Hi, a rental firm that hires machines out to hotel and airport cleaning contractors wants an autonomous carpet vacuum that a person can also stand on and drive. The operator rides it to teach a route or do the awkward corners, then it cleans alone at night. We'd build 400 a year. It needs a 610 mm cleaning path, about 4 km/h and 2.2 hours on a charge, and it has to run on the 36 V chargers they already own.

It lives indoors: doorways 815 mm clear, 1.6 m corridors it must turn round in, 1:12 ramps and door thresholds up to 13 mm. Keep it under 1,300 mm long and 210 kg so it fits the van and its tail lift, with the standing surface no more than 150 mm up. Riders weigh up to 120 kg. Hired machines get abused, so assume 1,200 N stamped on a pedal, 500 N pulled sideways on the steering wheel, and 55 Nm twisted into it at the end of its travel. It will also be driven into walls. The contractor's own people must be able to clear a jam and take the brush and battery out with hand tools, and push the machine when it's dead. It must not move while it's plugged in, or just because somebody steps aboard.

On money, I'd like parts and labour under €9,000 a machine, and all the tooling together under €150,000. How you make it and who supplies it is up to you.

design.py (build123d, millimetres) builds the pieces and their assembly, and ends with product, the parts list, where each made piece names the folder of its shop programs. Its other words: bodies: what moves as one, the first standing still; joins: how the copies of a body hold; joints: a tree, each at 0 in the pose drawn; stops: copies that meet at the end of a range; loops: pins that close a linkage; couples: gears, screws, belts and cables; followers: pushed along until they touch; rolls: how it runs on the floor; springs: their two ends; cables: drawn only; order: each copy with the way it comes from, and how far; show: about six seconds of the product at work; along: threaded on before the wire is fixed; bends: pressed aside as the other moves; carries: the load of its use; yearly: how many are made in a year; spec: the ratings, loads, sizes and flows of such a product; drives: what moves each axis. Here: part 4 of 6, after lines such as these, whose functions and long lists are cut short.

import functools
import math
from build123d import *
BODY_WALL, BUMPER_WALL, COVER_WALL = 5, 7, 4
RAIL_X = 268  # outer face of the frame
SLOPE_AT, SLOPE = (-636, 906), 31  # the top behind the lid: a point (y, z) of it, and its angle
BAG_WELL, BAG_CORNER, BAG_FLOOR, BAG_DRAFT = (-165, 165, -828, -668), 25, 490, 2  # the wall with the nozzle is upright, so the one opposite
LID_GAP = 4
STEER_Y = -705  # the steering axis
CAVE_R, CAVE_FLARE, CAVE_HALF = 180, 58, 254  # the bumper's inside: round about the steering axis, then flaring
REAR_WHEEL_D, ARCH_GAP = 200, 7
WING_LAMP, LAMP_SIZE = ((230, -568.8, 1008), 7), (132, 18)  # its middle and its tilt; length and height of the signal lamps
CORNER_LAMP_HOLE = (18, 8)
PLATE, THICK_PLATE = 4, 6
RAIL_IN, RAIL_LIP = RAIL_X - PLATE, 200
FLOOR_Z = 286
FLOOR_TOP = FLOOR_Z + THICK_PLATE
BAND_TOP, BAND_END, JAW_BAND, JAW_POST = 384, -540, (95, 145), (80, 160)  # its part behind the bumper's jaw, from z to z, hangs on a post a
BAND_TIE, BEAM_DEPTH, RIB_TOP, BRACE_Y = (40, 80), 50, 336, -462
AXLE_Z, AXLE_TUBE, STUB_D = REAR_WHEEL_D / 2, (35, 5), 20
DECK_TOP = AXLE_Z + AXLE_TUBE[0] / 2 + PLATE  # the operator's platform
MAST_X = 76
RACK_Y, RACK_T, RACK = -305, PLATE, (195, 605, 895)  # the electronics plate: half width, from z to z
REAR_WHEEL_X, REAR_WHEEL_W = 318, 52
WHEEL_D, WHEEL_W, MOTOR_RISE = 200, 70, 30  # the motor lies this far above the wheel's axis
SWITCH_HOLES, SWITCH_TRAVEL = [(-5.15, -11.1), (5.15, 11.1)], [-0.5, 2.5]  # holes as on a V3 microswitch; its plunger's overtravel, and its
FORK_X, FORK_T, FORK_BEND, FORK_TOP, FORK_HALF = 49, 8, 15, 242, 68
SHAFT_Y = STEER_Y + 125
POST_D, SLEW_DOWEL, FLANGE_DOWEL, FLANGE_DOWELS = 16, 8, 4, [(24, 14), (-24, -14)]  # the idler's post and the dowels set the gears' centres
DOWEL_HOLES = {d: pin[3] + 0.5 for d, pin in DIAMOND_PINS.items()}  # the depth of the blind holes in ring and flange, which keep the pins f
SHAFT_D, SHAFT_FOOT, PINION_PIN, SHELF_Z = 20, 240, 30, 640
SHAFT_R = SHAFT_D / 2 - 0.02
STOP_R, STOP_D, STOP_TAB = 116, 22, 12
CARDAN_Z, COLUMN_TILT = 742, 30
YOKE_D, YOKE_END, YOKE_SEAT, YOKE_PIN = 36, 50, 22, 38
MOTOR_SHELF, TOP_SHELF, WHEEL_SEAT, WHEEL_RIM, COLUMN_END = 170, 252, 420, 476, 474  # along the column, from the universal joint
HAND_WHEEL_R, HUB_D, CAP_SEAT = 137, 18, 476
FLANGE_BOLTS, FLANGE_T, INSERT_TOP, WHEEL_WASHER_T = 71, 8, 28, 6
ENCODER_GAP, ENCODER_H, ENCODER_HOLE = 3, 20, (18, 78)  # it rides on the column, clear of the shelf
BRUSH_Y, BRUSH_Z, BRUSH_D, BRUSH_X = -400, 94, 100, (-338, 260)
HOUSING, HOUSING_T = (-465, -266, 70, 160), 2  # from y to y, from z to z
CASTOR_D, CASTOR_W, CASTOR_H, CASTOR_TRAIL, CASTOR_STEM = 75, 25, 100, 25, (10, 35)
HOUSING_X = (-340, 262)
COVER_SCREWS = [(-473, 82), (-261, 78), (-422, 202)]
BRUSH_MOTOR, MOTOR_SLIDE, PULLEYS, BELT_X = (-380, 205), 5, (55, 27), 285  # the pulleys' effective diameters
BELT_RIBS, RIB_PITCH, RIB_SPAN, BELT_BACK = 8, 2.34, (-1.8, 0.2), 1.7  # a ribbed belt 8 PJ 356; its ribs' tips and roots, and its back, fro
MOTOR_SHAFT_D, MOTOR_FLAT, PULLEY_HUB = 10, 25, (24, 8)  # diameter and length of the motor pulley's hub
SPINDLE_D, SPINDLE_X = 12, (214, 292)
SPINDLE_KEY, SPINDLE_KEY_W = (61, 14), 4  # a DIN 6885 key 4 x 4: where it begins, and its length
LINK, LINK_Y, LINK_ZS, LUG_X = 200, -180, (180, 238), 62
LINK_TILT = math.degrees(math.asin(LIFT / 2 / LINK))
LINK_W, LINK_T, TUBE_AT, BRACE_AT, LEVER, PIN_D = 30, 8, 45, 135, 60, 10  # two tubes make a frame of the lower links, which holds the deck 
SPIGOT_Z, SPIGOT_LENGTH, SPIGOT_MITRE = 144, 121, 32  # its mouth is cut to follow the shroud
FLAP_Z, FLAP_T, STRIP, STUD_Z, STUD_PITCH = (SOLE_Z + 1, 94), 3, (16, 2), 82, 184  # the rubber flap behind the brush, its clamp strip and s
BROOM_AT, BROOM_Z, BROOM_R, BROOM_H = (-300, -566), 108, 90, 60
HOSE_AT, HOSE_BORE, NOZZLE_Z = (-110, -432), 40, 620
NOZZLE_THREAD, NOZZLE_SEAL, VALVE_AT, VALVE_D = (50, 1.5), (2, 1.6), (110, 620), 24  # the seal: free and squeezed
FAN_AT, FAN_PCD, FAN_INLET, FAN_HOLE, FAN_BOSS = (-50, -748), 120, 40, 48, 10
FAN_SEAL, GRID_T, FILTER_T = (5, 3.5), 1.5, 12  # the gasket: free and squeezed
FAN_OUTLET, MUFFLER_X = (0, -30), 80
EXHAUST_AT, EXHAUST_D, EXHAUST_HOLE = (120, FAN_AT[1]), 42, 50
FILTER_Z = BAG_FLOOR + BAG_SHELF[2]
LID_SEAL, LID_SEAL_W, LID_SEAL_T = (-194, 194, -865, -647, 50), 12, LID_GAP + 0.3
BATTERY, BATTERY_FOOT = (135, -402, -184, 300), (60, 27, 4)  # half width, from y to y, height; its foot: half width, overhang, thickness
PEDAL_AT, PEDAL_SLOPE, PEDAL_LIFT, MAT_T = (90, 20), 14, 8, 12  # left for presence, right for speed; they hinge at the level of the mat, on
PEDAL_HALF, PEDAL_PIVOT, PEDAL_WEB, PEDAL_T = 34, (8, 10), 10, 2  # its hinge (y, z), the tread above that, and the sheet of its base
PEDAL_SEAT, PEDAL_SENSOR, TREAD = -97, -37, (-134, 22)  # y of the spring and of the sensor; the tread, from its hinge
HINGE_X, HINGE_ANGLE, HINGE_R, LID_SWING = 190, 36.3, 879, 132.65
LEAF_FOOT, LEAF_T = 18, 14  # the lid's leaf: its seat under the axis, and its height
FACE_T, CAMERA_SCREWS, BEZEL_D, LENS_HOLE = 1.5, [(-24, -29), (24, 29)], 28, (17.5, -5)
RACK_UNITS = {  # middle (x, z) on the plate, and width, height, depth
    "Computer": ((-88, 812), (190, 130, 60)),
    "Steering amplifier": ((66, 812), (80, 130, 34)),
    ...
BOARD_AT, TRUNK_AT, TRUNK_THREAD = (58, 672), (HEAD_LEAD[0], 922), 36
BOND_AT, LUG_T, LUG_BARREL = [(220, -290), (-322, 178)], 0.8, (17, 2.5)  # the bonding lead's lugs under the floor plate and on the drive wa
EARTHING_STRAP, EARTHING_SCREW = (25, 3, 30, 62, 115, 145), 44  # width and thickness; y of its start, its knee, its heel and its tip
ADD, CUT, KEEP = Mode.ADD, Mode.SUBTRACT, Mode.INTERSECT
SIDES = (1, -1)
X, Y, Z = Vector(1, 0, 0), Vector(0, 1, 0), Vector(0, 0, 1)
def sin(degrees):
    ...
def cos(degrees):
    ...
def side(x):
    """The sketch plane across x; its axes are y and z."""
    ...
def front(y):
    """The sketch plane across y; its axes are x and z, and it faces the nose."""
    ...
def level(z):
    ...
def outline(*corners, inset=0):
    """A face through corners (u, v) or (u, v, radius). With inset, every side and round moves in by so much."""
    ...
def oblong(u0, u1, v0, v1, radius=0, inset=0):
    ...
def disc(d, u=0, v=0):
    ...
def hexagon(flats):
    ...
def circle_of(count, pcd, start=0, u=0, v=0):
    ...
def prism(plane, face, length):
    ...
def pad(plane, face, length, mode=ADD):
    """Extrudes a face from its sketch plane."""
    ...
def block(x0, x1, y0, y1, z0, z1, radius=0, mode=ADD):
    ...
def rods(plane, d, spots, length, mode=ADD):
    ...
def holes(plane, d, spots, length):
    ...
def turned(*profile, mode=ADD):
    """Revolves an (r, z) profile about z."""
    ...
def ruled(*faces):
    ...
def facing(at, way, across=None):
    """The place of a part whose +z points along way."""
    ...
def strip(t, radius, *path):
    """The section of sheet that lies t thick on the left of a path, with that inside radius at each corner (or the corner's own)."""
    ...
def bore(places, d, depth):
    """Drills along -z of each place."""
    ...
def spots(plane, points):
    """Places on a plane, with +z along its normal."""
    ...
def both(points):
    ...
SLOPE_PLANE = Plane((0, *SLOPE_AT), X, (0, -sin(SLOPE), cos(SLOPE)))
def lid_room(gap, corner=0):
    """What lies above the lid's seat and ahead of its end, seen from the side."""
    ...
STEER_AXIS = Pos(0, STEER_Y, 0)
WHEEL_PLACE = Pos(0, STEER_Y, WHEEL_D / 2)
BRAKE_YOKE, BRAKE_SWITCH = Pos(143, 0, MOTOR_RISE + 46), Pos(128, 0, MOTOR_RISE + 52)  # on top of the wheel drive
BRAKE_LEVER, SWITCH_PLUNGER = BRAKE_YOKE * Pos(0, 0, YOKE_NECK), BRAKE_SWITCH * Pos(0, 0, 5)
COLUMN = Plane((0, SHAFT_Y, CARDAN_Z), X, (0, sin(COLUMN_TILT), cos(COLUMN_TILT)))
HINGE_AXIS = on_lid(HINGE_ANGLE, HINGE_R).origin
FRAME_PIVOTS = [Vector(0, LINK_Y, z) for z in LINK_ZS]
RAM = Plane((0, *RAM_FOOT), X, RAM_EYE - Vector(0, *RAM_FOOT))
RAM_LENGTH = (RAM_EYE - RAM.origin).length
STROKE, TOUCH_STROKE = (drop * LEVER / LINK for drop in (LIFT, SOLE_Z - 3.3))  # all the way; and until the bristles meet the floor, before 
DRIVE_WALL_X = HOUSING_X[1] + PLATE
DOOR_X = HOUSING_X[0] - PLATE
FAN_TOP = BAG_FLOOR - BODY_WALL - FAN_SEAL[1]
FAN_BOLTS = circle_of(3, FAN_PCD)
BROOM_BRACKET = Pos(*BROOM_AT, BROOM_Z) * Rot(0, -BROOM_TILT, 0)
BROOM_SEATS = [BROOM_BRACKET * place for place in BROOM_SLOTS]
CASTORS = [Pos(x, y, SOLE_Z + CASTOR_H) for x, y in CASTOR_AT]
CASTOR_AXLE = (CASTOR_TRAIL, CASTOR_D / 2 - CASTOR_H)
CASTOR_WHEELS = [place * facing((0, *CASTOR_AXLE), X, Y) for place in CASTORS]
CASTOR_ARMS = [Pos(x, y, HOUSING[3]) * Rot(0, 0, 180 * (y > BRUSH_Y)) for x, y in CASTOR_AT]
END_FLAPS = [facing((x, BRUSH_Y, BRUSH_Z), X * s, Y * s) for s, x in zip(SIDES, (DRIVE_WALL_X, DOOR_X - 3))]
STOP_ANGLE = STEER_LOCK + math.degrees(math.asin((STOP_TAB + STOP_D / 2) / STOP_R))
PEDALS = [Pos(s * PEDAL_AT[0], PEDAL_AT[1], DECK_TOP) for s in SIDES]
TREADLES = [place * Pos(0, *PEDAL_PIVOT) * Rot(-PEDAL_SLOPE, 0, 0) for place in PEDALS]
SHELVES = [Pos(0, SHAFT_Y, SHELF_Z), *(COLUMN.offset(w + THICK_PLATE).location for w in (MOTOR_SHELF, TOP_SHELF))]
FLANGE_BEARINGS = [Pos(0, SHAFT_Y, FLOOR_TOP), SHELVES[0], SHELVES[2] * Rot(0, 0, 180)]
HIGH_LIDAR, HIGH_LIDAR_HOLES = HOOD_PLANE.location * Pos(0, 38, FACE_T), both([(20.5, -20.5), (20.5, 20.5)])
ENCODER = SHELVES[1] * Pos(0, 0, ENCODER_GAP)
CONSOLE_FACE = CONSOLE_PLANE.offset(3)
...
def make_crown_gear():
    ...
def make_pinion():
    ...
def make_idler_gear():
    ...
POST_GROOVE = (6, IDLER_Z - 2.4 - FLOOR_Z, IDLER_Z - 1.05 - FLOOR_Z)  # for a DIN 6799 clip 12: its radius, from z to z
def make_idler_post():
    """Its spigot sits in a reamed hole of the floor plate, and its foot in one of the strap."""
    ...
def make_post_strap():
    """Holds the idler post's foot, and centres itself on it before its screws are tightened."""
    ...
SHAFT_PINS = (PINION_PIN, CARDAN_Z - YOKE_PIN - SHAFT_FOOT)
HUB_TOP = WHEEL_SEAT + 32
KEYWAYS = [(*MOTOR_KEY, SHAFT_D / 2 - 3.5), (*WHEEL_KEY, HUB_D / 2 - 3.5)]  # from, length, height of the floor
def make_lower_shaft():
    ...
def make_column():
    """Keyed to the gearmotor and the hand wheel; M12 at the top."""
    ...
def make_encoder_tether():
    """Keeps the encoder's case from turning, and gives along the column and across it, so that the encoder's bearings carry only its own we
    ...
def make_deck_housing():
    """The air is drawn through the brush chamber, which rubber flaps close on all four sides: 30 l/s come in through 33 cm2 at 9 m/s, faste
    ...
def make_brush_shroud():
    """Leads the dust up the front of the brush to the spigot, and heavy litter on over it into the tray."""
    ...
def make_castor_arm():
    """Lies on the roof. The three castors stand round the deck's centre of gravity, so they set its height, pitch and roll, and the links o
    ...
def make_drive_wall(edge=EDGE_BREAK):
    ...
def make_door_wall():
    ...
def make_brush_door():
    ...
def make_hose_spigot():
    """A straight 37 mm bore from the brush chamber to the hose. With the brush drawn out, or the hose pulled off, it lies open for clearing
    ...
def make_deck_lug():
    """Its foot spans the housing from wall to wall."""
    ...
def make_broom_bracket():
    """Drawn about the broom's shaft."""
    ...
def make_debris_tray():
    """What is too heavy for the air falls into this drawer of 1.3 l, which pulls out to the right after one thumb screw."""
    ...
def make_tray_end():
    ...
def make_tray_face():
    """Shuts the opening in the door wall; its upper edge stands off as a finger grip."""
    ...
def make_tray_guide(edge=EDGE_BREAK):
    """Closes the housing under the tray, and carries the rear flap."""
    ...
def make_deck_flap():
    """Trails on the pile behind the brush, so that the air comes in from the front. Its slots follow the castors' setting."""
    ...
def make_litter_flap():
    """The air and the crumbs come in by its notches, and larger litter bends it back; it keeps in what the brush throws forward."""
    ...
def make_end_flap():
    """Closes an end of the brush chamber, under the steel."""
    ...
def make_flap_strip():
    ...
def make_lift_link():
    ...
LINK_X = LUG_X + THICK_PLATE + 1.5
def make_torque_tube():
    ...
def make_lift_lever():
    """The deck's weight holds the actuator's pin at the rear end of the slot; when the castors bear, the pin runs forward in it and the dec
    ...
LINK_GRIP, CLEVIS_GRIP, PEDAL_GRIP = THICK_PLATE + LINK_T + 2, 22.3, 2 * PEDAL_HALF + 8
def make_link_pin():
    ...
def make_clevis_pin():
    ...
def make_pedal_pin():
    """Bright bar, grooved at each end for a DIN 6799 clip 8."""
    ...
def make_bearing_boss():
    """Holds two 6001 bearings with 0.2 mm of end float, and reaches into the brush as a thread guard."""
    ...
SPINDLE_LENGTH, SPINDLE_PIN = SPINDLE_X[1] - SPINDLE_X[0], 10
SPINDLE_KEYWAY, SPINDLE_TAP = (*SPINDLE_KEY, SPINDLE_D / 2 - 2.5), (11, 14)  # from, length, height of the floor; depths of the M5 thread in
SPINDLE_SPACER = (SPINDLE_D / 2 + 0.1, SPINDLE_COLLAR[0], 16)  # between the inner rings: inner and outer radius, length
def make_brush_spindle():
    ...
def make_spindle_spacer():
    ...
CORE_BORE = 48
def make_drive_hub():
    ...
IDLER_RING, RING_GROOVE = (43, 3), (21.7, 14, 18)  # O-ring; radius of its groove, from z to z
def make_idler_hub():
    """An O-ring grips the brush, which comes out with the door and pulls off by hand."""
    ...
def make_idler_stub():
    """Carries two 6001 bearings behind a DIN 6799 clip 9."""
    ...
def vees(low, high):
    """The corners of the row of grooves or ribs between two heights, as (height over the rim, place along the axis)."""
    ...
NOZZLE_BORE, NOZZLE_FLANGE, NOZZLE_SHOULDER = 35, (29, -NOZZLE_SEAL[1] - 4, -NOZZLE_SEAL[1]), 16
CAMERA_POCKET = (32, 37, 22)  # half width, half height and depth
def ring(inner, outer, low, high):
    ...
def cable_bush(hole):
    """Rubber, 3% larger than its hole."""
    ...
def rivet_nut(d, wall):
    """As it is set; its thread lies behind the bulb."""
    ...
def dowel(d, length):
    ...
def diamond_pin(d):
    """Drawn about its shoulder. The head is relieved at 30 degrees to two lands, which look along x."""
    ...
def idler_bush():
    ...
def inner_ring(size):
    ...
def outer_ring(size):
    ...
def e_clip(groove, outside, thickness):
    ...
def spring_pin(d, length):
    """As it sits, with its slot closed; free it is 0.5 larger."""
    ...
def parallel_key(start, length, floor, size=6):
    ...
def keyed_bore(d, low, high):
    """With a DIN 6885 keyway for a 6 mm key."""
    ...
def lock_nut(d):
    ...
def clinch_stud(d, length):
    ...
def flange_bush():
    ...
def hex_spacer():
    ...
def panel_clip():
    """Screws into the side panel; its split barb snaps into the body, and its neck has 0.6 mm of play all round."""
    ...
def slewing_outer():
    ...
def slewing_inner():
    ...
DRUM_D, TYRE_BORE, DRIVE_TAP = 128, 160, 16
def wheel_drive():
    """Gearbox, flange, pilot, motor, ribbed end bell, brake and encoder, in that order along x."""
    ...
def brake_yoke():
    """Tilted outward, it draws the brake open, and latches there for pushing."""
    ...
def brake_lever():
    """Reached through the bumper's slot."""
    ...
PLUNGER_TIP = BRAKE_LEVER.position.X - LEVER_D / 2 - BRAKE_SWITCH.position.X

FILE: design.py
def brake_switch():
    """The lever holds its plunger in while the brake is free to close. With the lever latched open, or a lead broken, the contactor can't pull in."""
    with BuildPart() as part:
        block(-8, 8, -14, 14, 0, 10, 2.5)
        holes(side(SWITCH_TRAVEL[0] - 0.04), 6.08, [(0, 5)], SWITCH_TRAVEL[1] - SWITCH_TRAVEL[0] + 2.08)
        holes(side(0), 4.08, [(0, 5)], 8)
        holes(level(0), 3.2, SWITCH_HOLES, 10)
    return part.part


def switch_plunger():
    with BuildPart() as part:
        rods(side(0), 6, [(0, 0)], 2)
        rods(side(0), 4, [(0, 0)], PLUNGER_TIP)
        fillet(part.faces().sort_by(Axis.X)[-1].edges(), 1.5)
    return part.part


def wheel_hub():
    r, half = DRUM_D / 2 + 0.05, WHEEL_W / 2
    with BuildPart() as part:
        turned((0, -30), (56, -30), (62, -half), (TYRE_BORE / 2, -half), (TYRE_BORE / 2, half), (r, half), (r, 18.05), (r + 5, 18.05), (r + 5, 9.95), (r, 9.95), (r, -20.05), (0, -20.05))
    return part.part


@functools.cache
def tyre(inner, d, width, edge):
    with BuildPart() as part:
        turned((inner / 2, -width / 2), (d / 2, -width / 2, edge), (d / 2, width / 2, edge), (inner / 2, width / 2))
    return part.part


REAR_RIM = 164


@functools.cache
def rear_wheel_centre():
    r, half, seat = REAR_RIM / 2, REAR_WHEEL_W / 2, 20.96
    with BuildPart() as part:
        turned((seat, -19), (31, -19), (33, -5, 4), (r - 8, -5, 4), (r - 6, -half), (r, -half), (r, half), (r - 6, half, 2), (r - 8, 5, 4), (33, 5, 4), (30, 31, 4), (seat, 31, 1.5), (seat, 7), (18.8, 7), (18.8, -7), (seat, -7))
    return part.part


@functools.cache
def bearing_housing():
    """A two-bolt flange for a 20 mm shaft."""
    ear = FLANGE_BOLTS / 2 + 17
    with BuildPart() as part:
        pad(level(0), outline((ear, 0, 9), (0, 34, 26), (-ear, 0, 9), (0, -34, 26)), FLANGE_T)
        rods(level(0), 19, both([(FLANGE_BOLTS / 2, 0)]), FLANGE_T)
        rods(level(0), 50, [(0, 0)], 20)
        turned((0, 0), (15.03, 0), (15.03, 4.97), (19.03, 4.97), (19.03, 15.03), (15.03, 15.03), (15.03, 20), (0, 20), mode=CUT)
        holes(level(0), 9, both([(FLANGE_BOLTS / 2, 0)]), FLANGE_T)
        holes(level(0), FLANGE_DOWEL + 0.02, FLANGE_DOWELS, DOWEL_HOLES[FLANGE_DOWEL])
    return part.part


@functools.cache
def bearing_insert():
    with BuildPart() as part:
        turned((SHAFT_D / 2, 2), (15, 2), (15, 5), (19, 5), (19, 15), (15, 15), (15, INSERT_TOP), (SHAFT_D / 2, INSERT_TOP))
        holes(front(0), 5, [(0, 24)], 16)
    return part.part


@functools.cache
def yoke():
    with BuildPart() as part:
        pad(side(-17), outline((-8, 20), (-8, -8, 8), (8, -8, 8), (8, 20)), 34)
        block(-10, 10, -9, 9, -9, 20, mode=CUT)
        rods(level(20), YOKE_D, [(0, 0)], YOKE_END - 20)
        holes(level(YOKE_SEAT), SHAFT_D, [(0, 0)], YOKE_END)
        holes(side(-20), 8.06, [(0, 0)], 40)
        holes(side(-20), 6, [(0, YOKE_PIN)], 40)
    return part.part


def cross():
    with BuildPart() as part:
        block(-6, 6, -6, 6, -6, 6)
        for plane in (side(0), front(0)):
            rods(plane.offset(-17), 8, [(0, 0)], 34)
            rods(plane.offset(-9.95), 11, [(0, 0)], 19.9)
    return part.part


GEARMOTOR_TAPS = under([COLUMN.location.inverse() * place for place in heads("Gearmotor screw")], THICK_PLATE)


def hollow_shaft(play, low, high):
    r = 15 + play
    return [(r, low), (r, low + 10 - play), (r + 6, low + 10 - play), (r + 6, high - 10 + play), (r, high - 10 + play), (r, high)]


def gearmotor():
    low = MOTOR_SHELF - 60
    with BuildPart() as part:
        block(-45, 45, -45, 105, low, MOTOR_SHELF, 8)
        rods(level(low), 76, [(0, 66)], -58)
        turned((0, low), *hollow_shaft(0.04, low, MOTOR_SHELF), (0, MOTOR_SHELF), mode=CUT)
        bore(GEARMOTOR_TAPS, 8, 18)
    return part.part


def gearmotor_shaft():
    low = MOTOR_SHELF - 60
    with BuildPart() as part:
        turned((0, low), *hollow_shaft(0, low, MOTOR_SHELF), (0, MOTOR_SHELF))
        keyed_bore(SHAFT_D, low, MOTOR_SHELF)
    return part.part


ENCODER_TAPS = spots(level(ENCODER_H), both([ENCODER_HOLE]))


def encoder():
    with BuildPart() as part:
        block(-25, 25, -25, 85, 0, ENCODER_H, 3)
        rods(level(19), 37, [(0, 52)], 40)
        rods(level(59), 12, [(0, 52)], 12)
        turned((0, 0), (16.04, 0), (16.04, 5.96), (20.04, 5.96), (20.04, 13.04), (16.04, 13.04), (16.04, 20), (0, 20), mode=CUT)
        bore(ENCODER_TAPS, 4, 8)
    return part.part


def encoder_hub():
    with BuildPart() as part:
        turned((0, 1), (16, 1), (16, 6), (20, 6), (20, 13), (16, 13), (16, 29), (0, 29))
        keyed_bore(SHAFT_D, 0, 29)
        holes(side(-20), 4, [(0, 24)], 40)
    return part.part


def collar():
    """Rests on the top bearing, which so takes the rider's weight on the hand wheel."""
    with BuildPart() as part:
        add(ring(2 * SHAFT_R, 40, 0, 15))
        block(0, 21, -0.6, 0.6, 0, 15, mode=CUT)
        holes(front(-4), 7.6, both([(14.4, 7.5)]), 18)
        rods(front(-4), 7, both([(14.4, 7.5)]), 4)
    return part.part


def hand_wheel():
    hub_top, r = HUB_TOP, HAND_WHEEL_R
    with BuildPart() as part:
        turned((0, WHEEL_SEAT), (22, WHEEL_SEAT), (36, WHEEL_SEAT + 16, 10), (36, CAP_SEAT), (21, CAP_SEAT), (21, hub_top), (0, hub_top))
        spoke = prism(front(13), outline((30, WHEEL_SEAT + 16), (r - 34, WHEEL_SEAT + 20, 40), (r + 6, WHEEL_RIM - 4), (r - 8, WHEEL_RIM + 4), (r - 42, WHEEL_SEAT + 38, 24), (30, WHEEL_SEAT + 34)), 26)
        swell = Solid.revolve(Plane.XZ * disc(33, r, WHEEL_RIM), 24, Axis.Z)  # the rim is thicker where a spoke meets it
        add(Pos(0, 0, WHEEL_RIM) * Rot(0, 0, 60) * Solid.make_torus(r, 15))
        add([Rot(0, 0, a) * shape for a in (90, 198, 342) for shape in (spoke, Rot(0, 0, -12) * swell)])
        keyed_bore(HUB_D, WHEEL_SEAT, hub_top)
        holes(level(CAP_SEAT), 4, circle_of(3, 58, 90), -12)
    return part.part


def wheel_cap():
    with BuildPart() as part:
        turned((0, CAP_SEAT), (36, CAP_SEAT), (36, CAP_SEAT + 6, 4), (0, CAP_SEAT + 6))
        holes(level(CAP_SEAT), 4.5, circle_of(3, 58, 90), 6)
        holes(level(CAP_SEAT + 2), 7.6, circle_of(3, 58, 90), 6)
    return part.part


@functools.cache
def pedal_sensor():
    y = PEDAL_SENSOR
    with BuildPart() as part:
        block(-27, 27, y - 9, y + 9, PEDAL_T, PEDAL_T + 4, 4)
        block(-13, 13, y - 9, y + 9, PEDAL_T + 4, 22, 2)
        holes(level(PEDAL_T), 4.5, both([(20, y)]), 4)
    return part.part


# ---------------------------------------------------------------- bought units: deck and suction

PISTON = 120


def clevis(low, high, pin, slot):
    block(-11, 11, -11, 11, low, high, 3)
    block(-THICK_PLATE / 2 - 0.2, THICK_PLATE / 2 + 0.2, -12, 12, *slot, mode=CUT)
    holes(side(-12), PIN_D + 0.05, [(0, pin)], 24)


def actuator_case():
    end = RAM_LENGTH - 72
    with BuildPart() as part:
        clevis(-11, 24, 0, (-11, 18))
        block(-22, 22, -22, 62, 24, 60, 21)
        rods(level(60), 36, [(0, 0)], end - 60)
        rods(level(60), 40, [(0, 40)], 90)
        holes(level(PISTON - STROKE), 26.1, [(0, 0)], STROKE + 12)
        holes(level(PISTON), 20.1, [(0, 0)], end)
    return part.part


def actuator_rod():
    with BuildPart() as part:
        clevis(RAM_LENGTH - 54, RAM_LENGTH + 11, RAM_LENGTH, (RAM_LENGTH - 48, RAM_LENGTH + 11))
        rods(level(PISTON), 20, [(0, 0)], RAM_LENGTH - 54 - PISTON)
        rods(level(PISTON), 26, [(0, 0)], 12)
    return part.part


@functools.cache
def castor_stem():
    d, length = CASTOR_STEM
    with BuildPart() as part:
        turned((0, -18), (13, -18), (13, -14), (6, -14), (6, -10), (20, -10), (20, -5, 3), (d / 2, -5), (d / 2, length - 1), (d / 2 - 1, length), (0, length))
        pad(level(-5), hexagon(17), 5)
    return part.part


@functools.cache
def setting_nut():
    with BuildPart() as part:
        pad(level(0), hexagon(16), 5)
        holes(level(0), CASTOR_STEM[0], [(0, 0)], 5)
    return part.part


@functools.cache
def castor_fork():
    (y, z), half = CASTOR_AXLE, CASTOR_W / 2 + 0.1
    with BuildPart() as part:
        pad(side(-half - 2.5), outline((-15, -12), (y - 6, z - 9, 8), (y + 11, z - 9, 8), (15, -12)), 2 * half + 5)
        block(-half, half, -CASTOR_D, CASTOR_D, -CASTOR_H, -21, mode=CUT)
        rods(level(-21), 44, [(0, 0)], 10.96)
        turned((0, -21), (13.04, -21), (13.04, -13.96), (6.04, -13.96), (6.04, -10), (0, -10), mode=CUT)
        rods(side(-half - 5), 8, [CASTOR_AXLE], 2 * half + 10)
    return part.part


BRUSH_LENGTH, CORE_D = BRUSH_X[1] - BRUSH_X[0], 58


def brush():
    """Six helical rows of bristles on a tube; two slots at its end take the drive pin."""
    with BuildPart() as part:
        add(ring(CORE_BORE, CORE_D, 0, BRUSH_LENGTH))
        row = level(2) * outline((CORE_D / 2 - 2, -2.5), (BRUSH_D / 2 - 0.2, -4), (BRUSH_D / 2 - 0.2, 4), (CORE_D / 2 - 2, 2.5))
        helix = Solid.extrude_linear_with_rotation(row, (0, 0, 0), Z * (BRUSH_LENGTH - 4), 180)
        add([Rot(0, 0, a) * helix for a in range(6, 366, 60)])
        block(-2.65, 2.65, -31, 31, SPINDLE_X[0] + SPINDLE_PIN - 4.5 - BRUSH_X[0], BRUSH_LENGTH, mode=CUT)
    return part.part


MOTOR_TAPS = spots(level(0), circle_of(2, 56))


def brush_motor():
    with BuildPart() as part:
        turned((0, -150), (38, -150, 6), (38, 0), (10, 0), (10, 3), (5.03, 3), (5.03, -9.97), (12.03, -9.97), (12.03, -20.03), (5.03, -20.03), (5.03, -40), (0, -40))
        bore(MOTOR_TAPS, 5, 11)
    return part.part


def brush_motor_shaft():
    r, end = MOTOR_SHAFT_D / 2, SPINDLE_X[1] - HOUSING_X[1]
    with BuildPart() as part:
        turned((0, -39), (r, -39), (r, -20), (12, -20), (12, -10), (r, -10), (r, end - 0.5), (r - 0.5, end), (0, end))
        block(-r, r, r - 1, r, end - MOTOR_FLAT, end, mode=CUT)
    return part.part


def round_pulleys(out):
    """The face within a band that runs round both pulleys, so far outside their rims."""
    a, b = Vector(BRUSH_Y, BRUSH_Z), Vector(*BRUSH_MOTOR)
    ra, rb = (d / 2 + out for d in PULLEYS)
    way, lean = (b - a).normalized(), (ra - rb) / (b - a).length
    p, q = (way * lean + Z.cross(way) * s * math.sqrt(1 - lean**2) for s in SIDES)
    return Face(Wire([Edge.make_three_point_arc(a + p * ra, a - way * ra, a + q * ra), Edge.make_line(a + q * ra, b + q * rb),
                      Edge.make_three_point_arc(b + q * rb, b + way * rb, b + p * rb), Edge.make_line(b + p * rb, a + p * ra)]))


def drive_belt():
    half, root = BELT_RIBS * RIB_PITCH / 2, RIB_SPAN[1]
    with BuildPart() as part:
        pad(side(BELT_X - half), round_pulleys(BELT_BACK), 2 * half)
        add(ruled(*(side(BELT_X + x) * round_pulleys(out) for out, x in ((root, -half), *vees(*RIB_SPAN), (root, half)))), mode=CUT)
    return part.part


BROOM_TAPS = turned_over(spots(level(PLATE), circle_of(2, 32)))


def broom_motor():
    with BuildPart() as part:
        block(-22, 22, -20, 20, PLATE, 33, 6)
        rods(side(22), 28, [(0, 18)], 68)
        turned((0, PLATE), (5.03, PLATE), (5.03, 11.97), (10.03, 11.97), (10.03, 20.03), (0, 20.03), mode=CUT)
        bore(BROOM_TAPS, 4, 8)
    return part.part


def broom_shaft():
    with BuildPart() as part:
        turned((2.5, -24), (5, -24), (5, 12), (10, 12), (10, 20), (0, 20), (0, -12), (2.5, -12))
        block(-6, 6, 4, 6, -24, -12, mode=CUT)
    return part.part


def side_broom():
    with BuildPart() as part:
        turned((2.75, -28), (38, -28), (38, -16, 4), (10, -12), (2.75, -12))
        tuft = prism(front(3), outline((30, -27), (BROOM_R - 12, -BROOM_H), (BROOM_R - 1, -BROOM_H), (33, -19)), 6)
        add([Rot(0, 0, a) * tuft for a in range(0, 360, 20)])
        add(prism(level(-24), disc(10.05), 13) - prism(level(-24), oblong(-6, 6, 4.03, 6), 13), mode=CUT)
    return part.part


HOSE_FOOT, HOSE_END, HOSE_BEND = HOUSING[3] + 36, BAG_WELL[3] + NOZZLE_SHOULDER + 2, 90


def hose():
    x, y = HOSE_AT
    knee = Vector(x, y - HOSE_BEND, NOZZLE_Z - HOSE_BEND)
    with BuildPart() as part:
        with BuildLine() as path:
            Line((x, y, HOSE_FOOT), knee + Y * HOSE_BEND)
            ThreePointArc(knee + Y * HOSE_BEND, knee + (Y + Z) * HOSE_BEND * cos(45), knee + Z * HOSE_BEND)
            Line(knee + Z * HOSE_BEND, (x, HOSE_END, NOZZLE_Z))
        sweep(level(HOSE_FOOT) * (disc(HOSE_BORE + 6, x, y) - disc(HOSE_BORE, x, y)), path.line)
    return part.part


@functools.cache
def hose_clip():
    with BuildPart() as part:
        add(ring(HOSE_BORE + 6, HOSE_BORE + 7.6, 0, 12))
        block(-9, 9, HOSE_BORE / 2 + 3, HOSE_BORE / 2 + 12, 0, 12, 2)
    return part.part


def lid_seal():
    """A tape with a thin lip, open to the outside; it is drawn laid down, and stands 6 mm high when free. The hinges run free near shut, so the lid's weight lays the lip down; the suction then draws the lid on with over 100 N."""
    layer = lambda low, high, wide: (prism(side(-200), lid_room(LID_GAP - low), 400) - prism(side(-200), lid_room(LID_GAP - high), 400)) & prism(level(BAG_FLOOR), wide, 400)
    with BuildPart() as part:
        add(layer(0, LID_SEAL_T, oblong(*LID_SEAL) - oblong(*LID_SEAL, LID_SEAL_W)))
        add(layer(1.5, LID_SEAL_T - 1, oblong(*LID_SEAL, -1) - oblong(*LID_SEAL, LID_SEAL_W - 2)), mode=CUT)
    return part.part


def relief_valve():
    """Lets air in when the hose is blocked: it cools the fan and spares the well's walls. Its rubber foot is 3% larger than the hole."""
    r = VALVE_D / 2
    with BuildPart() as part:
        turned((8, -9), (r - 0.5, -9), (1.03 * r, -BODY_WALL - 1), (1.03 * r, 0), (17, 0), (17, 18, 2), (0, 18), (0, 2), (8, 2))
        holes(level(18), 5, circle_of(6, 20), -4)
    return part.part


def bag():
    back, low = BAG_WELL[3] - 14, FILTER_Z + FILTER_T
    shape = lambda w: prism(side(w - 154), outline((back - 120, low, 20), (back, low, 20), (back, 780, 20), (back - 84, 712, 40), (back - 120, 650, 30), inset=w), 308 - 2 * w)
    with BuildPart() as part:
        add(shape(0))
        add(shape(1.5), mode=CUT)
        pad(front(back), oblong(HOSE_AT[0] - 38, HOSE_AT[0] + 38, NOZZLE_Z - 45, NOZZLE_Z + 45, 8), 6)
        holes(front(back), HOSE_BORE - 1, [(HOSE_AT[0], NOZZLE_Z)], 6)
    return part.part


FAN_TAPS = spots(level(FAN_SEAL[1]), FAN_BOLTS)


def fan():
    with BuildPart() as part:
        turned((FAN_INLET / 2, 0), (72, 0, 1), (72, -56, 6), (45, -56), (45, -140, 8), (0, -140), (0, -90), (5.03, -90), (5.03, -80.03), (12.03, -80.03), (12.03, -69.97), (5.03, -69.97),
               (5.03, -50), (53, -50), (53, -6), (FAN_INLET / 2, -6))
        rods(level(0), FAN_BOSS, FAN_BOLTS, FAN_SEAL[1])
        rods(side(56), 42, [FAN_OUTLET], 46)
        holes(side(40), 36, [FAN_OUTLET], 62)
        bore(FAN_TAPS, 5, 13)
    return part.part


def impeller():
    with BuildPart() as part:
        turned((0, -89), (5, -89), (5, -80), (12, -80), (12, -70), (5, -70), (5, -46), (50, -46), (50, -43), (8, -43), (8, -20), (0, -20))
        add([Rot(0, 0, a) * prism(level(-43), outline((18, 0), (45, 18), (44, 19.6), (17, 1.6)), 33) for a in range(0, 360, 40)])
    return part.part


def muffler():
    """Its pipe leads the warm air down through the floor plate, away from the battery and the computer."""
    pipe, drop = [(0, EXHAUST_AT[0] - FAN_AT[0] - MUFFLER_X)], FAN_TOP + FAN_OUTLET[1] - FLOOR_TOP - 4
    with BuildPart() as part:
        turned((0, 0), (23, 0), (23, 20), (30, 26), (30, 124, 6), (0, 124))
        rods(front(0), EXHAUST_D, pipe, drop)
        turned((0, 0), (20.5, 0), (20.5, 22), (19, 22), (19, 114), (0, 114), mode=CUT)
        holes(front(0), EXHAUST_D - 6, pipe, drop)
    return part.part


def exhaust_filter():
    """Pushes into the floor plate from below and spreads the air sideways; its rubber neck is 3% larger than the hole."""
    r, bore_r = EXHAUST_HOLE / 2, EXHAUST_D / 2 + 0.2
    with BuildPart() as part:
        turned((0, -40), (30, -40, 3), (30, 0), (1.03 * r, 0), (1.03 * r, THICK_PLATE + 2), (r - 0.5, THICK_PLATE + 4), (r - 0.5, 26), (bore_r + 2, 26), (bore_r, 22), (bore_r, -36), (0, -36))
    return part.part


# ---------------------------------------------------------------- bought units: electrics, sensors and fittings

BATTERY_PLUG = Vector(84, -232, FLOOR_TOP + BATTERY[3])


def battery():
    (half, y0, y1, high), (foot_half, overhang, foot) = BATTERY, BATTERY_FOOT
    with BuildPart() as part:
        block(-half, half, y0, y1, FLOOR_TOP, FLOOR_TOP + high, 8)
        block(-foot_half, foot_half, y0 - overhang, y1 + overhang, FLOOR_TOP, FLOOR_TOP + foot, 6)
        block(BATTERY_PLUG.X - 26, BATTERY_PLUG.X + 26, BATTERY_PLUG.Y - 12, BATTERY_PLUG.Y + 12, BATTERY_PLUG.Z, BATTERY_PLUG.Z + 10, 3)
        pad(front(y1), oblong(-60, 60, FLOOR_TOP + high - 70, FLOOR_TOP + high - 40, 10), 20, CUT)
        bore(heads("Battery screw"), 7, foot)
    return part.part


SOCKETS = {"Computer": 14, "Steering amplifier": 2, "Converter": 3, "Controller": 13, "Contactor": 4, "Fuse holder": 4}


def socket_spots(name):
    """Each unit has a row of keyed sockets on its face."""
    (w, h, depth), count = RACK_UNITS[name][1], SOCKETS[name]
    return [((k + 0.5 - count / 2) * w / count, 14 - h / 2, depth) for k in range(count)]


def rack_unit(name):
    w, h, depth = RACK_UNITS[name][1]
    ears, half = [(10 - w / 2, -h / 2 - 6), (w / 2 - 10, h / 2 + 6)], 16 if name == "Steering amplifier" else 6
    with BuildPart() as part:
        block(-w / 2, w / 2, -h / 2, h / 2, 0, depth, 3)
        add([prism(level(0), oblong(x - 7, x + 7, *sorted((0, y + math.copysign(6, y))), 3), 3) for x, y in ears])
        holes(level(0), 4.5, ears, 3)
        add([prism(level(z), oblong(x - half, x + half, y - 6, y + 6, 1), 6) for x, y, z in socket_spots(name)])
        if h >= 100:
            add([prism(level(depth), oblong(x - 3, x + 3, 32 - h / 2, h / 2), -8) for x in range(10 - w // 2, w // 2 - 5, 10)], mode=CUT)
    return part.part


def horn():
    with BuildPart() as part:
        block(-34, 34, -8, 8, 0, 3, 7)
        turned((0, 0), (21, 0), (21, 28, 3), (5, 28), (5, 22), (0, 22))
        holes(level(0), 4.5, both([(27, 0)]), 3)
    return part.part

@functools.cache
def ring_lug():
    end, r = LUG_BARREL
    with BuildPart() as part:
        rods(level(0), 10, [(0, 0)], LUG_T)
        block(0, end, -r + 0.5, r - 0.5, 0, LUG_T)
        rods(side(end), 2 * r - 0.2, [(0, r)], -8)
        holes(level(0), 5.3, [(0, 0)], LUG_T)
    return part.part


def earthing_strap():
    """Trails on the floor under the platform, and leads off the charge that the brush and the dust make."""
    wide, t, start, knee, heel, tip = EARTHING_STRAP
    low = DECK_TOP - PLATE - t
    with BuildPart() as part:
        pad(side(-wide / 2), strip(t, 15, (start, low), (knee, low), (heel, 0), (tip, 0)), wide)
        holes(level(low), 5.5, [(0, EARTHING_SCREW)], t)
    return part.part


PANEL_FRONTS = {  # what stands out of a 22 mm panel hole
    "Stop button": [(15, 0), (15, 8), (9, 8), (9, 16), (20, 16), (20, 28, 8), (0, 30)],
    "Key switch": [(14.5, 0), (14.5, 6, 2), (9, 6), (9, 10), (0, 10)],
    "Start button": [(14.5, 0), (14.5, 8, 2), (11.5, 8), (11.5, 6), (0, 6)],
    "Charge socket": [(17, 0), (17, 14, 2), (11, 14), (11, 3), (0, 3)],
}


def panel_unit(name):
    with BuildPart() as part:
        turned((0, -40), (10, -40), (10, -16), (11, -16), (11, 0), *PANEL_FRONTS[name])
        if name == "Key switch":
            pad(side(-1.5), oblong(-10, 10, 8, 32, 6), 3)
    return part.part


def display():
    with BuildPart() as part:
        block(-77, 77, -52, 52, 0, DISPLAY_T, 5)
        block(*DISPLAY_BOX, -25, 0, 4)
        block(-60, 60, -38, 38, DISPLAY_T - 1, DISPLAY_T, 2, CUT)
        holes(level(0), 4.5, DISPLAY_SCREWS, DISPLAY_T)
    return part.part


def trunk_socket():
    r = TRUNK_THREAD / 2
    with BuildPart() as part:
        turned((0, -16), (r, -16), (r, 0), (r + 4, 0), (r + 4, 4), (r, 4), (r, 18), (r - 3, 18), (r - 3, 8), (0, 8))
    return part.part


def trunk_plug():
    r = TRUNK_THREAD / 2
    with BuildPart() as part:
        turned((r, 4), (r + 3, 4), (r + 3, 24), (r - 1, 26), (r - 1, 50), (10, 56), (10, 64), (0, 64), (0, 20), (r, 20))
    return part.part


def scanner_window(z):
    turned((0, z), (22, z), (19, z + 28), (19.5, z + 28), (19.5, z + 35, 1.5), (0, z + 35))


LIDAR_TAPS = turned_over(spots(level(0), both([(20, 0)])))


def low_lidar():
    with BuildPart() as part:
        block(-25, 25, -25, 25, 0, 19, 5)
        scanner_window(19)
        bore(LIDAR_TAPS, 3, 8)
    return part.part


def high_lidar():
    with BuildPart() as part:
        block(-25, 25, -25, 25, 0, 5, 4)
        rods(level(0), 44, [(0, 0)], -26)
        scanner_window(5)
        holes(level(0), 3.4, HIGH_LIDAR_HOLES, 5)
    return part.part


LENS_TAPS, SIDE_CAMERA_TAPS = spots(level(0), both([LENS_HOLE])), spots(level(0), [(0, -17), (0, 17)])


@functools.cache
def round_camera():
    r = BEZEL_D / 2
    with BuildPart() as part:
        turned((0, -16), (12, -16), (12, -3), (20, -3), (20, 0), (r, 0), (r, 3.5, 1), (r - 2.5, 3.5), (r - 3, 2.5), (8.5, 2.5), (8, 3.2), (6.5, 1.5), (4, 1.5), (2, 2.6), (0, 2.8))
        rods(level(0), 6.4, both([LENS_HOLE]), -3)
        bore(LENS_TAPS, 3, 3)
    return part.part


@functools.cache
def side_camera():
    with BuildPart() as part:
        rods(level(0), 44, [(0, 0)], -3)
        block(-15.5, 15.5, -10.5, 10.5, -16, 0.5, 1.5)
        bore(SIDE_CAMERA_TAPS, 3, 3)
    return part.part


def front_camera():
    x, y, sunk = CAMERA_POCKET
    with BuildPart() as part:
        block(2 - x, x - 2, 2 - y, y - 2, -sunk, 0, 6)
        add(ruled(level(0) * oblong(2 - x, x - 2, 2 - y, y - 2, 6), level(8) * oblong(2 - x, x - 2, 2 - y, y - 2, 12, 6)))
        add([prism(level(8), oblong(-15, 15, v - 8, v + 8, 4), -3) for v in (-19, 0, 19)], mode=CUT)
        holes(level(-4), 6.2, CAMERA_SCREWS, 12)
        holes(level(-4), 3.4, CAMERA_SCREWS, -sunk)
    return part.part


def lamp_lens(plane, length, width, height):
    lens = prism(plane, oblong(-length / 2, length / 2, -width / 2, width / 2, width / 2 - 0.5), height)
    add(lens.fillet(min(height, width / 2) - 1.5, lens.faces().sort_by(Axis(plane.origin, plane.z_dir))[-1].edges()))


@functools.cache
def wing_lamp():
    length, high = LAMP_SIZE
    with BuildPart() as part:
        block(-length / 2, length / 2, -high / 2, high / 2, 0, 3, 8.5)
        lamp_lens(level(3), length - 26, high - 4, 5)
        holes(level(0), 3.4, both([(58, 0)]), 3)
    return part.part


@functools.cache
def corner_lamp():
    with BuildPart() as part:
        block(-30, 30, -6, 21, 0, 3, 4)
        lamp_lens(front(2).shift_origin((0, 2, 8)), LAMP_SIZE[0] - 10, 16, 16)
        block(-30, 30, -6, 2, 0, 8)
        holes(level(0), 3.4, both([CORNER_LAMP_HOLE]), 3)
    return part.part


KNUCKLE_D, KNUCKLE_HALF, HINGE_HALF = 13, 12, 20


@functools.cache
def body_leaf():
    """Drawn about the hinge's axis, square to the body's slope."""
    _, v, w = -SLOPE_PLANE.to_local_coords(HINGE_AXIS)
    with BuildPart() as part:
        block(-HINGE_HALF + 3, HINGE_HALF - 3, v + 10, v + 31, w, w + 3, 2)
        pad(side(-HINGE_HALF + 3), outline((v + 10, w), (v + 17, w), (v + 17, w + 12, 3), (3, 3), (-1, -3), (v + 10, w + 9)), 2 * HINGE_HALF - 6)
        rods(side(-HINGE_HALF), KNUCKLE_D, [(0, 0)], 2 * HINGE_HALF)
        holes(side(-KNUCKLE_HALF - 0.05), KNUCKLE_D + 1, [(0, 0)], 2 * KNUCKLE_HALF + 0.1)
        rods(side(-HINGE_HALF), 6, [(0, 0)], 2 * HINGE_HALF)
        holes(level(w), 4.5, both([(9, v + 24)]), 3)
    return part.part


@functools.cache
def lid_leaf():
    with BuildPart() as part:
        block(-KNUCKLE_HALF, KNUCKLE_HALF, -16, -2, -7, -4)
        add(ruled(level(-LEAF_FOOT) * oblong(-20, 20, -33, -11, 3), level(LEAF_T - LEAF_FOOT) * oblong(-15, 15, -27, -14, 3)))
        rods(side(-KNUCKLE_HALF), KNUCKLE_D, [(0, 0)], 2 * KNUCKLE_HALF)
        holes(side(-KNUCKLE_HALF), 6.02, [(0, 0)], 2 * KNUCKLE_HALF)
        holes(level(-LEAF_FOOT), 4.5, both([(10, -22)]), LEAF_T)
    return part.part

# ---------------------------------------------------------------- assembly

LINKS = [Pos(x, LINK_Y, z) * Rot(-LINK_TILT, 0, 0) for z in LINK_ZS for x in (LINK_X, -LINK_X - LINK_T)]
LIFT_ARM = Pos(FRAME_PIVOTS[0]) * Rot(-LINK_TILT, 0, 0)
LUGS = [Pos(LUG_X, 0, 0), Pos(-LUG_X - THICK_PLATE, 0, 0)]
REAR_WHEELS = [across(s, REAR_WHEEL_X, 0, AXLE_Z) for s in SIDES]
LOWER_YOKE = Pos(0, SHAFT_Y, CARDAN_Z) * Rot(0, 180, 0)
PEDAL_SPRINGS = [place * Pos(0, PEDAL_SEAT, PEDAL_SPRING["outer"] / 2 * sin(PEDAL_SLOPE / 2)) * Rot(-PEDAL_SLOPE / 2, 0, 90) for place in PEDALS]  # each leans by half its tread's slope
FAN = Pos(*FAN_AT, FAN_TOP)
NOZZLE_PLACE = facing((HOSE_AT[0], BAG_WELL[3], NOZZLE_Z), Y, X)
MUFFLER = FAN * across(1, MUFFLER_X, *FAN_OUTLET)
HOSE_CLIPS = [NOZZLE_PLACE * Pos(0, 0, NOZZLE_SHOULDER + 6) * Rot(0, 0, 180), Pos(*HOSE_AT, HOSE_FOOT + 3) * Rot(0, 0, 90), MUFFLER * Pos(0, 0, 4) * Rot(0, 0, 180)]
FLAP_NUTS, BRACKET_NUTS = under(around(FLAP_STRIPS, FLAP_HOLES), -STRIP[1]), under(BROOM_SEATS, -PLATE)
IDLER_POST, IDLER_PLACE = Pos(*IDLER_AT, FLOOR_Z), Pos(*IDLER_AT, IDLER_Z) * Rot(0, 0, IDLER_TURN)
TRUNK = facing((TRUNK_AT[0], RACK_Y, TRUNK_AT[1]), -Y, X)
BOARD = on_rack(*BOARD_AT) * Pos(0, 0, STANDOFF_H - RACK_T)
STANDOFFS = under(heads("Board screw"), STANDOFF_H + 1.6)
CROSS_PIN = 35
CROSS_PINS = [across(1, -CROSS_PIN / 2, SHAFT_Y, SHAFT_FOOT + z) for z in SHAFT_PINS] + [COLUMN.location * facing((0, CROSS_PIN / 2, YOKE_PIN), -Y)]
CLIP_PLACES = [place * Pos(0, 0, -1.02) for place in PIVOTS + CLEVISES + PEDAL_PINS] + [place * Pos(0, 0, PEDAL_GRIP + 0.02) for place in PEDAL_PINS]
IDLER_CLIP = across(1, DOOR_X + 28.02, BRUSH_Y, BRUSH_Z)
PANEL_UNITS = {**{name: CONSOLE_FACE.location * Pos(*at) for name, at in BUTTONS.items()}, "Charge socket": CHARGE_SOCKET}
PANEL_NUTS = under(list(PANEL_UNITS.values())[:3], 3) + under([CHARGE_SOCKET], PLATE)
HINGES = [Pos(HINGE_AXIS + X * s * HINGE_X) for s in SIDES]


def on_brush(x):
    return across(1, x, BRUSH_Y, BRUSH_Z)


if __name__ == "__main__":
    assembly = Compound(children=[
        Location() * make_body(),  # Body-1
        Location() * make_lid(),  # Lid-1
        Location() * make_bumper(),  # Bumper-1
        Location() * make_sensor_head(),  # Sensor head-1
        Location() * make_left_side_panel(),  # Left side panel-1
        Location() * make_right_side_panel(),  # Right side panel-1
        Location() * make_left_flank(),  # Left flank-1
        Location() * make_right_flank(),  # Right flank-1
        Location() * make_left_fender(),  # Left fender-1
        Location() * make_right_fender(),  # Right fender-1
        Location() * make_rear_cover(),  # Rear cover-1
        Location() * make_skirt(),  # Skirt-1
        Location() * make_skirt_flange(),  # Skirt flange-1
        *[place * panel_clip() for place in CLIPS],  # Panel clip
        *[place * rivet_nut(5, COVER_WALL) for place in PANEL_INSERTS],  # Panel insert
        *[place * ring(6.4, 18, 0, WASHER_T) for place in BODY_WASHERS + COVER_WASHERS],  # Wide washer
        *[place * Rot(SLOPE, 0, 0) * body_leaf() for place in HINGES],  # Body leaf
        *[place * Rot(HINGE_ANGLE, 0, 0) * lid_leaf() for place in HINGES],  # Lid leaf

        Location() * make_floor_plate(),  # Floor plate-1
        Location() * make_left_rail(),  # Left rail-1
        Location() * make_right_rail(),  # Right rail-1
        Location() * make_battery_keeper(),  # Battery keeper-1
        Location() * make_nose_band(),  # Nose band-1
        *[Pos(s * (CAVE_HALF + RAIL_IN) / 2, BAND_END - BAND_TIE[0] / 2, FLOOR_TOP) * make_band_tie() for s in SIDES],  # Band tie
        Location() * make_cross_beam(),  # Cross beam-1
        Location() * make_platform(),  # Platform-1
        across(1, 0, 0, AXLE_Z) * make_axle_tube(),  # Axle tube-1
        *[across(s, RAIL_X, 0, AXLE_Z) * make_stub_axle() for s in SIDES],  # Stub axle
        *[Pos(x, 0, 0) * make_mast_plate() for x in (MAST_X, -MAST_X - PLATE)],  # Mast plate
        Location() * make_mast_brace(),  # Mast brace-1
        SHELVES[0] * make_bearing_shelf(),  # Bearing shelf-1
        SHELVES[2] * make_top_shelf(),  # Top shelf-1
        SHELVES[1] * make_motor_shelf(),  # Motor shelf-1
        Location() * make_head_carrier(),  # Head carrier-1
        Location() * make_rack_plate(),  # Rack plate-1
        *[place * make_link_hanger() for place in LUGS],  # Link hanger
        Location() * make_actuator_lug(),  # Actuator lug-1
        *[Pos(s * STOP_R * sin(STOP_ANGLE), STEER_Y - STOP_R * cos(STOP_ANGLE), FLOOR_Z) * make_steering_stop() for s in SIDES],  # Steering stop
        Location() * make_lidar_bracket(),  # Lidar bracket-1
        Location() * make_post_hanger(),  # Post hanger-1
        Location() * make_platform_mat(),  # Platform mat-1

        *[place * rear_wheel_centre() for place in REAR_WHEELS],  # Wheel centre
        *[place * tyre(REAR_RIM, REAR_WHEEL_D, REAR_WHEEL_W, 5) for place in REAR_WHEELS],  # Wheel tread
        *[place * inner_ring(6004) for place in WHEEL_BEARINGS],  # Wheel inner ring
        *[place * outer_ring(6004) for place in WHEEL_BEARINGS],  # Wheel outer ring
        *[place * Pos(0, 0, -SPACER[2] / 2) * make_wheel_spacer() for place in REAR_WHEELS],  # Wheel spacer
        *[place * Pos(0, 0, 19) * make_axle_cap() for place in REAR_WHEELS],  # Axle cap
        *[place * make_pedal_base() for place in PEDALS],  # Pedal base
        *[place * make_treadle() for place in TREADLES],  # Treadle
        *[place * make_pedal_spring() for place in PEDAL_SPRINGS],  # Pedal spring
        *[place * make_pedal_pin() for place in PEDAL_PINS],  # Pedal pin
        *[place * pedal_sensor() for place in PEDALS],  # Pedal sensor

        STEER_AXIS * slewing_outer(),  # Slewing outer ring-1
        STEER_AXIS * slewing_inner(),  # Slewing inner ring-1
        STEER_AXIS * Pos(*SLEW_DOWELS[0], FLOOR_TOP - 16) * dowel(SLEW_DOWEL, 16),  # Slew dowel-1
        SLEW_DIAMOND * diamond_pin(SLEW_DOWEL),  # Slew diamond pin-1
        STEER_AXIS * Pos(0, 0, FORK_TOP) * make_crown_gear(),  # Crown gear-1
        Location() * make_fork(),  # Fork-1
        STEER_AXIS * Pos(0, 0, FORK_TOP - FORK_T) * Rot(180, 0, 0) * cable_bush(CROWN_BORE),  # Fork bush-1
        WHEEL_PLACE * wheel_drive(),  # Wheel drive-1
        WHEEL_PLACE * BRAKE_YOKE * brake_yoke(),  # Brake yoke-1
        WHEEL_PLACE * BRAKE_LEVER * brake_lever(),  # Brake lever-1
        WHEEL_PLACE * BRAKE_SWITCH * brake_switch(),  # Brake switch-1
        WHEEL_PLACE * SWITCH_PLUNGER * switch_plunger(),  # Switch plunger-1
        WHEEL_PLACE * across(1, 0, 0, 0) * wheel_hub(),  # Wheel hub-1
        WHEEL_PLACE * across(1, 0, 0, 0) * tyre(TYRE_BORE, WHEEL_D, WHEEL_W, 8),  # Tyre-1
        IDLER_PLACE * make_idler_gear(),  # Idler gear-1
        IDLER_PLACE * idler_bush(),  # Idler bush-1
        IDLER_POST * make_idler_post(),  # Idler post-1
        IDLER_POST * Pos(0, 0, POST_GROOVE[1] + 0.02) * e_clip(12, 23, 1.3),  # Post clip-1
        IDLER_POST * Pos(0, 0, THICK_PLATE) * ring(8.4, 23, 0, POST_WASHER_T),  # Post washer-1
        Location() * make_post_strap(),  # Post strap-1
        Pos(0, SHAFT_Y, SHAFT_FOOT) * Rot(0, 0, PINION_TURN) * make_pinion(),  # Pinion-1
        Pos(0, SHAFT_Y, SHAFT_FOOT) * make_lower_shaft(),  # Lower shaft-1
        *[place * bearing_housing() for place in FLANGE_BEARINGS],  # Bearing housing
        FLANGE_BEARINGS[0] * Pos(*FLANGE_DOWELS[0], -5) * dowel(FLANGE_DOWEL, 10),  # Flange dowel-1
        FLANGE_DIAMOND * diamond_pin(FLANGE_DOWEL),  # Flange diamond pin-1
        *[place * bearing_insert() for place in FLANGE_BEARINGS],  # Bearing insert
        *[place * yoke() for place in (LOWER_YOKE, COLUMN.location * Rot(0, 0, 90))],  # Yoke
        COLUMN.location * cross(),  # Cross-1
        *[place * spring_pin(6, CROSS_PIN) for place in CROSS_PINS],  # Cross pin
        COLUMN.location * make_column(),  # Column-1
        COLUMN.location * parallel_key(*KEYWAYS[0]),  # Motor key-1
        COLUMN.location * parallel_key(*KEYWAYS[1]),  # Wheel key-1
        COLUMN.location * gearmotor(),  # Steering gearmotor-1
        COLUMN.location * gearmotor_shaft(),  # Gearmotor shaft-1
        ENCODER * encoder(),  # Encoder-1
        ENCODER * encoder_hub(),  # Encoder hub-1
        SHELVES[1] * make_encoder_tether(),  # Encoder tether-1
        SHELVES[2] * Pos(0, 0, INSERT_TOP) * collar(),  # Collar-1
        COLUMN.location * hand_wheel(),  # Hand wheel-1
        COLUMN.location * Pos(0, 0, HUB_TOP) * ring(13, 30, 0, WHEEL_WASHER_T),  # Wheel washer-1
        COLUMN.location * Pos(0, 0, HUB_TOP + WHEEL_WASHER_T) * lock_nut(12),  # Wheel nut-1
        COLUMN.location * wheel_cap(),  # Wheel cap-1

        *[place * make_lift_link() for place in LINKS],  # Lift link
        *[LIFT_ARM * across(1, 0, -along, 0) * make_torque_tube() for along in (TUBE_AT, BRACE_AT)],  # Torque tube
        LIFT_ARM * make_lift_lever(),  # Lift lever-1
        *[place * Pos(0, 0, LINK_X - LUG_X - 1) * flange_bush() for place in PIVOTS],  # Link bush
        *[place * make_link_pin() for place in PIVOTS],  # Link pin
        *[place * make_clevis_pin() for place in CLEVISES],  # Clevis pin
        *[place * e_clip(8, 16, 1) for place in CLIP_PLACES],  # Pin clip
        RAM.location * actuator_case(),  # Actuator-1
        RAM.location * actuator_rod(),  # Actuator rod-1
        Location() * make_deck_housing(),  # Deck housing-1
        Location() * make_drive_wall(),  # Drive wall-1
        Location() * make_door_wall(),  # Door wall-1
        Location() * make_brush_door(),  # Brush door-1
        Location() * make_brush_shroud(),  # Brush shroud-1
        Pos(*HOSE_AT, SPIGOT_Z) * make_hose_spigot(),  # Hose spigot-1
        *[place * make_castor_arm() for place in CASTOR_ARMS],  # Castor arm
        *[place * castor_stem() for place in CASTORS],  # Castor stem
        *[place * castor_fork() for place in CASTORS],  # Castor fork
        *[place * tyre(8.06, CASTOR_D, CASTOR_W, 6) for place in CASTOR_WHEELS],  # Castor wheel
        *[place * setting_nut() for place in turned_over(CASTOR_ARMS)],  # Castor setting nut
        *[place * lock_nut(CASTOR_STEM[0]) for place in under(CASTOR_ARMS, -THICK_PLATE)],  # Castor lock nut
        *[place * make_deck_lug() for place in LUGS],  # Deck lug
        BROOM_BRACKET * make_broom_bracket(),  # Broom bracket-1
        *[place * clinch_stud(6, 16) for place in BRACKET_STUDS],  # Bracket stud
        *[place * lock_nut(6) for place in BRACKET_NUTS],  # Bracket nut
        Location() * make_tray_guide(),  # Tray guide-1
        Location() * make_debris_tray(),  # Debris tray-1
        Location() * make_tray_end(),  # Tray end-1
        Location() * make_tray_face(),  # Tray face-1
        FLAPS[0] * make_deck_flap(),  # Deck flap-1
        FLAPS[1] * make_litter_flap(),  # Litter flap-1
        *[place * make_end_flap() for place in END_FLAPS],  # End flap
        *[place * ring(4.3, 12, 0, FLAP_WASHER_T) for place in END_FLAP_WASHERS],  # End flap washer
        *[place * make_flap_strip() for place in FLAP_STRIPS],  # Flap strip
        *[place * clinch_stud(4, 15) for place in FLAP_STUDS],  # Flap stud
        *[place * lock_nut(4) for place in FLAP_NUTS],  # Flap nut
        Location() * make_belt_cover(),  # Belt cover-1
        *[place * ring(4.3, 9, 0, SMALL_WASHER_T) for place in BELT_COVER_WASHERS],  # Belt cover washer
        *[across(1, DRIVE_WALL_X, *at) * hex_spacer() for at in COVER_SCREWS],  # Cover spacer
        on_brush(DRIVE_WALL_X) * make_bearing_boss(),  # Bearing boss-1
        *[place * inner_ring(6001) for place in BRUSH_BEARINGS + IDLER_BEARINGS],  # Brush inner ring

        *[place * outer_ring(6001) for place in BRUSH_BEARINGS + IDLER_BEARINGS],  # Brush outer ring
        on_brush(SPINDLE_X[0]) * make_brush_spindle(),  # Brush spindle-1
        BRUSH_BEARINGS[1] * Pos(0, 0, -SPINDLE_SPACER[2]) * make_spindle_spacer(),  # Spindle spacer-1
        on_brush(SPINDLE_X[0]) * make_drive_hub(),  # Drive hub-1
        on_brush(SPINDLE_X[0]) * facing((0, -27.5, SPINDLE_PIN), Y) * spring_pin(5, 55),  # Drive pin-1
        on_brush(BRUSH_X[0]) * brush(),  # Brush-1
        on_brush(BRUSH_X[0] - 4) * make_idler_hub(),  # Idler hub-1
        on_brush(BRUSH_X[0] - 4 + sum(RING_GROOVE[1:]) / 2) * Solid.make_torus(sum(IDLER_RING) / 2, IDLER_RING[1] / 2),  # Idler ring-1
        on_brush(DOOR_X) * make_idler_stub(),  # Idler stub-1
        IDLER_CLIP * e_clip(9, 18.5, 1.1),  # Idler clip-1
        on_brush(SPINDLE_X[0]) * Rot(0, 0, 90) * parallel_key(*SPINDLE_KEYWAY, SPINDLE_KEY_W),  # Spindle key-1
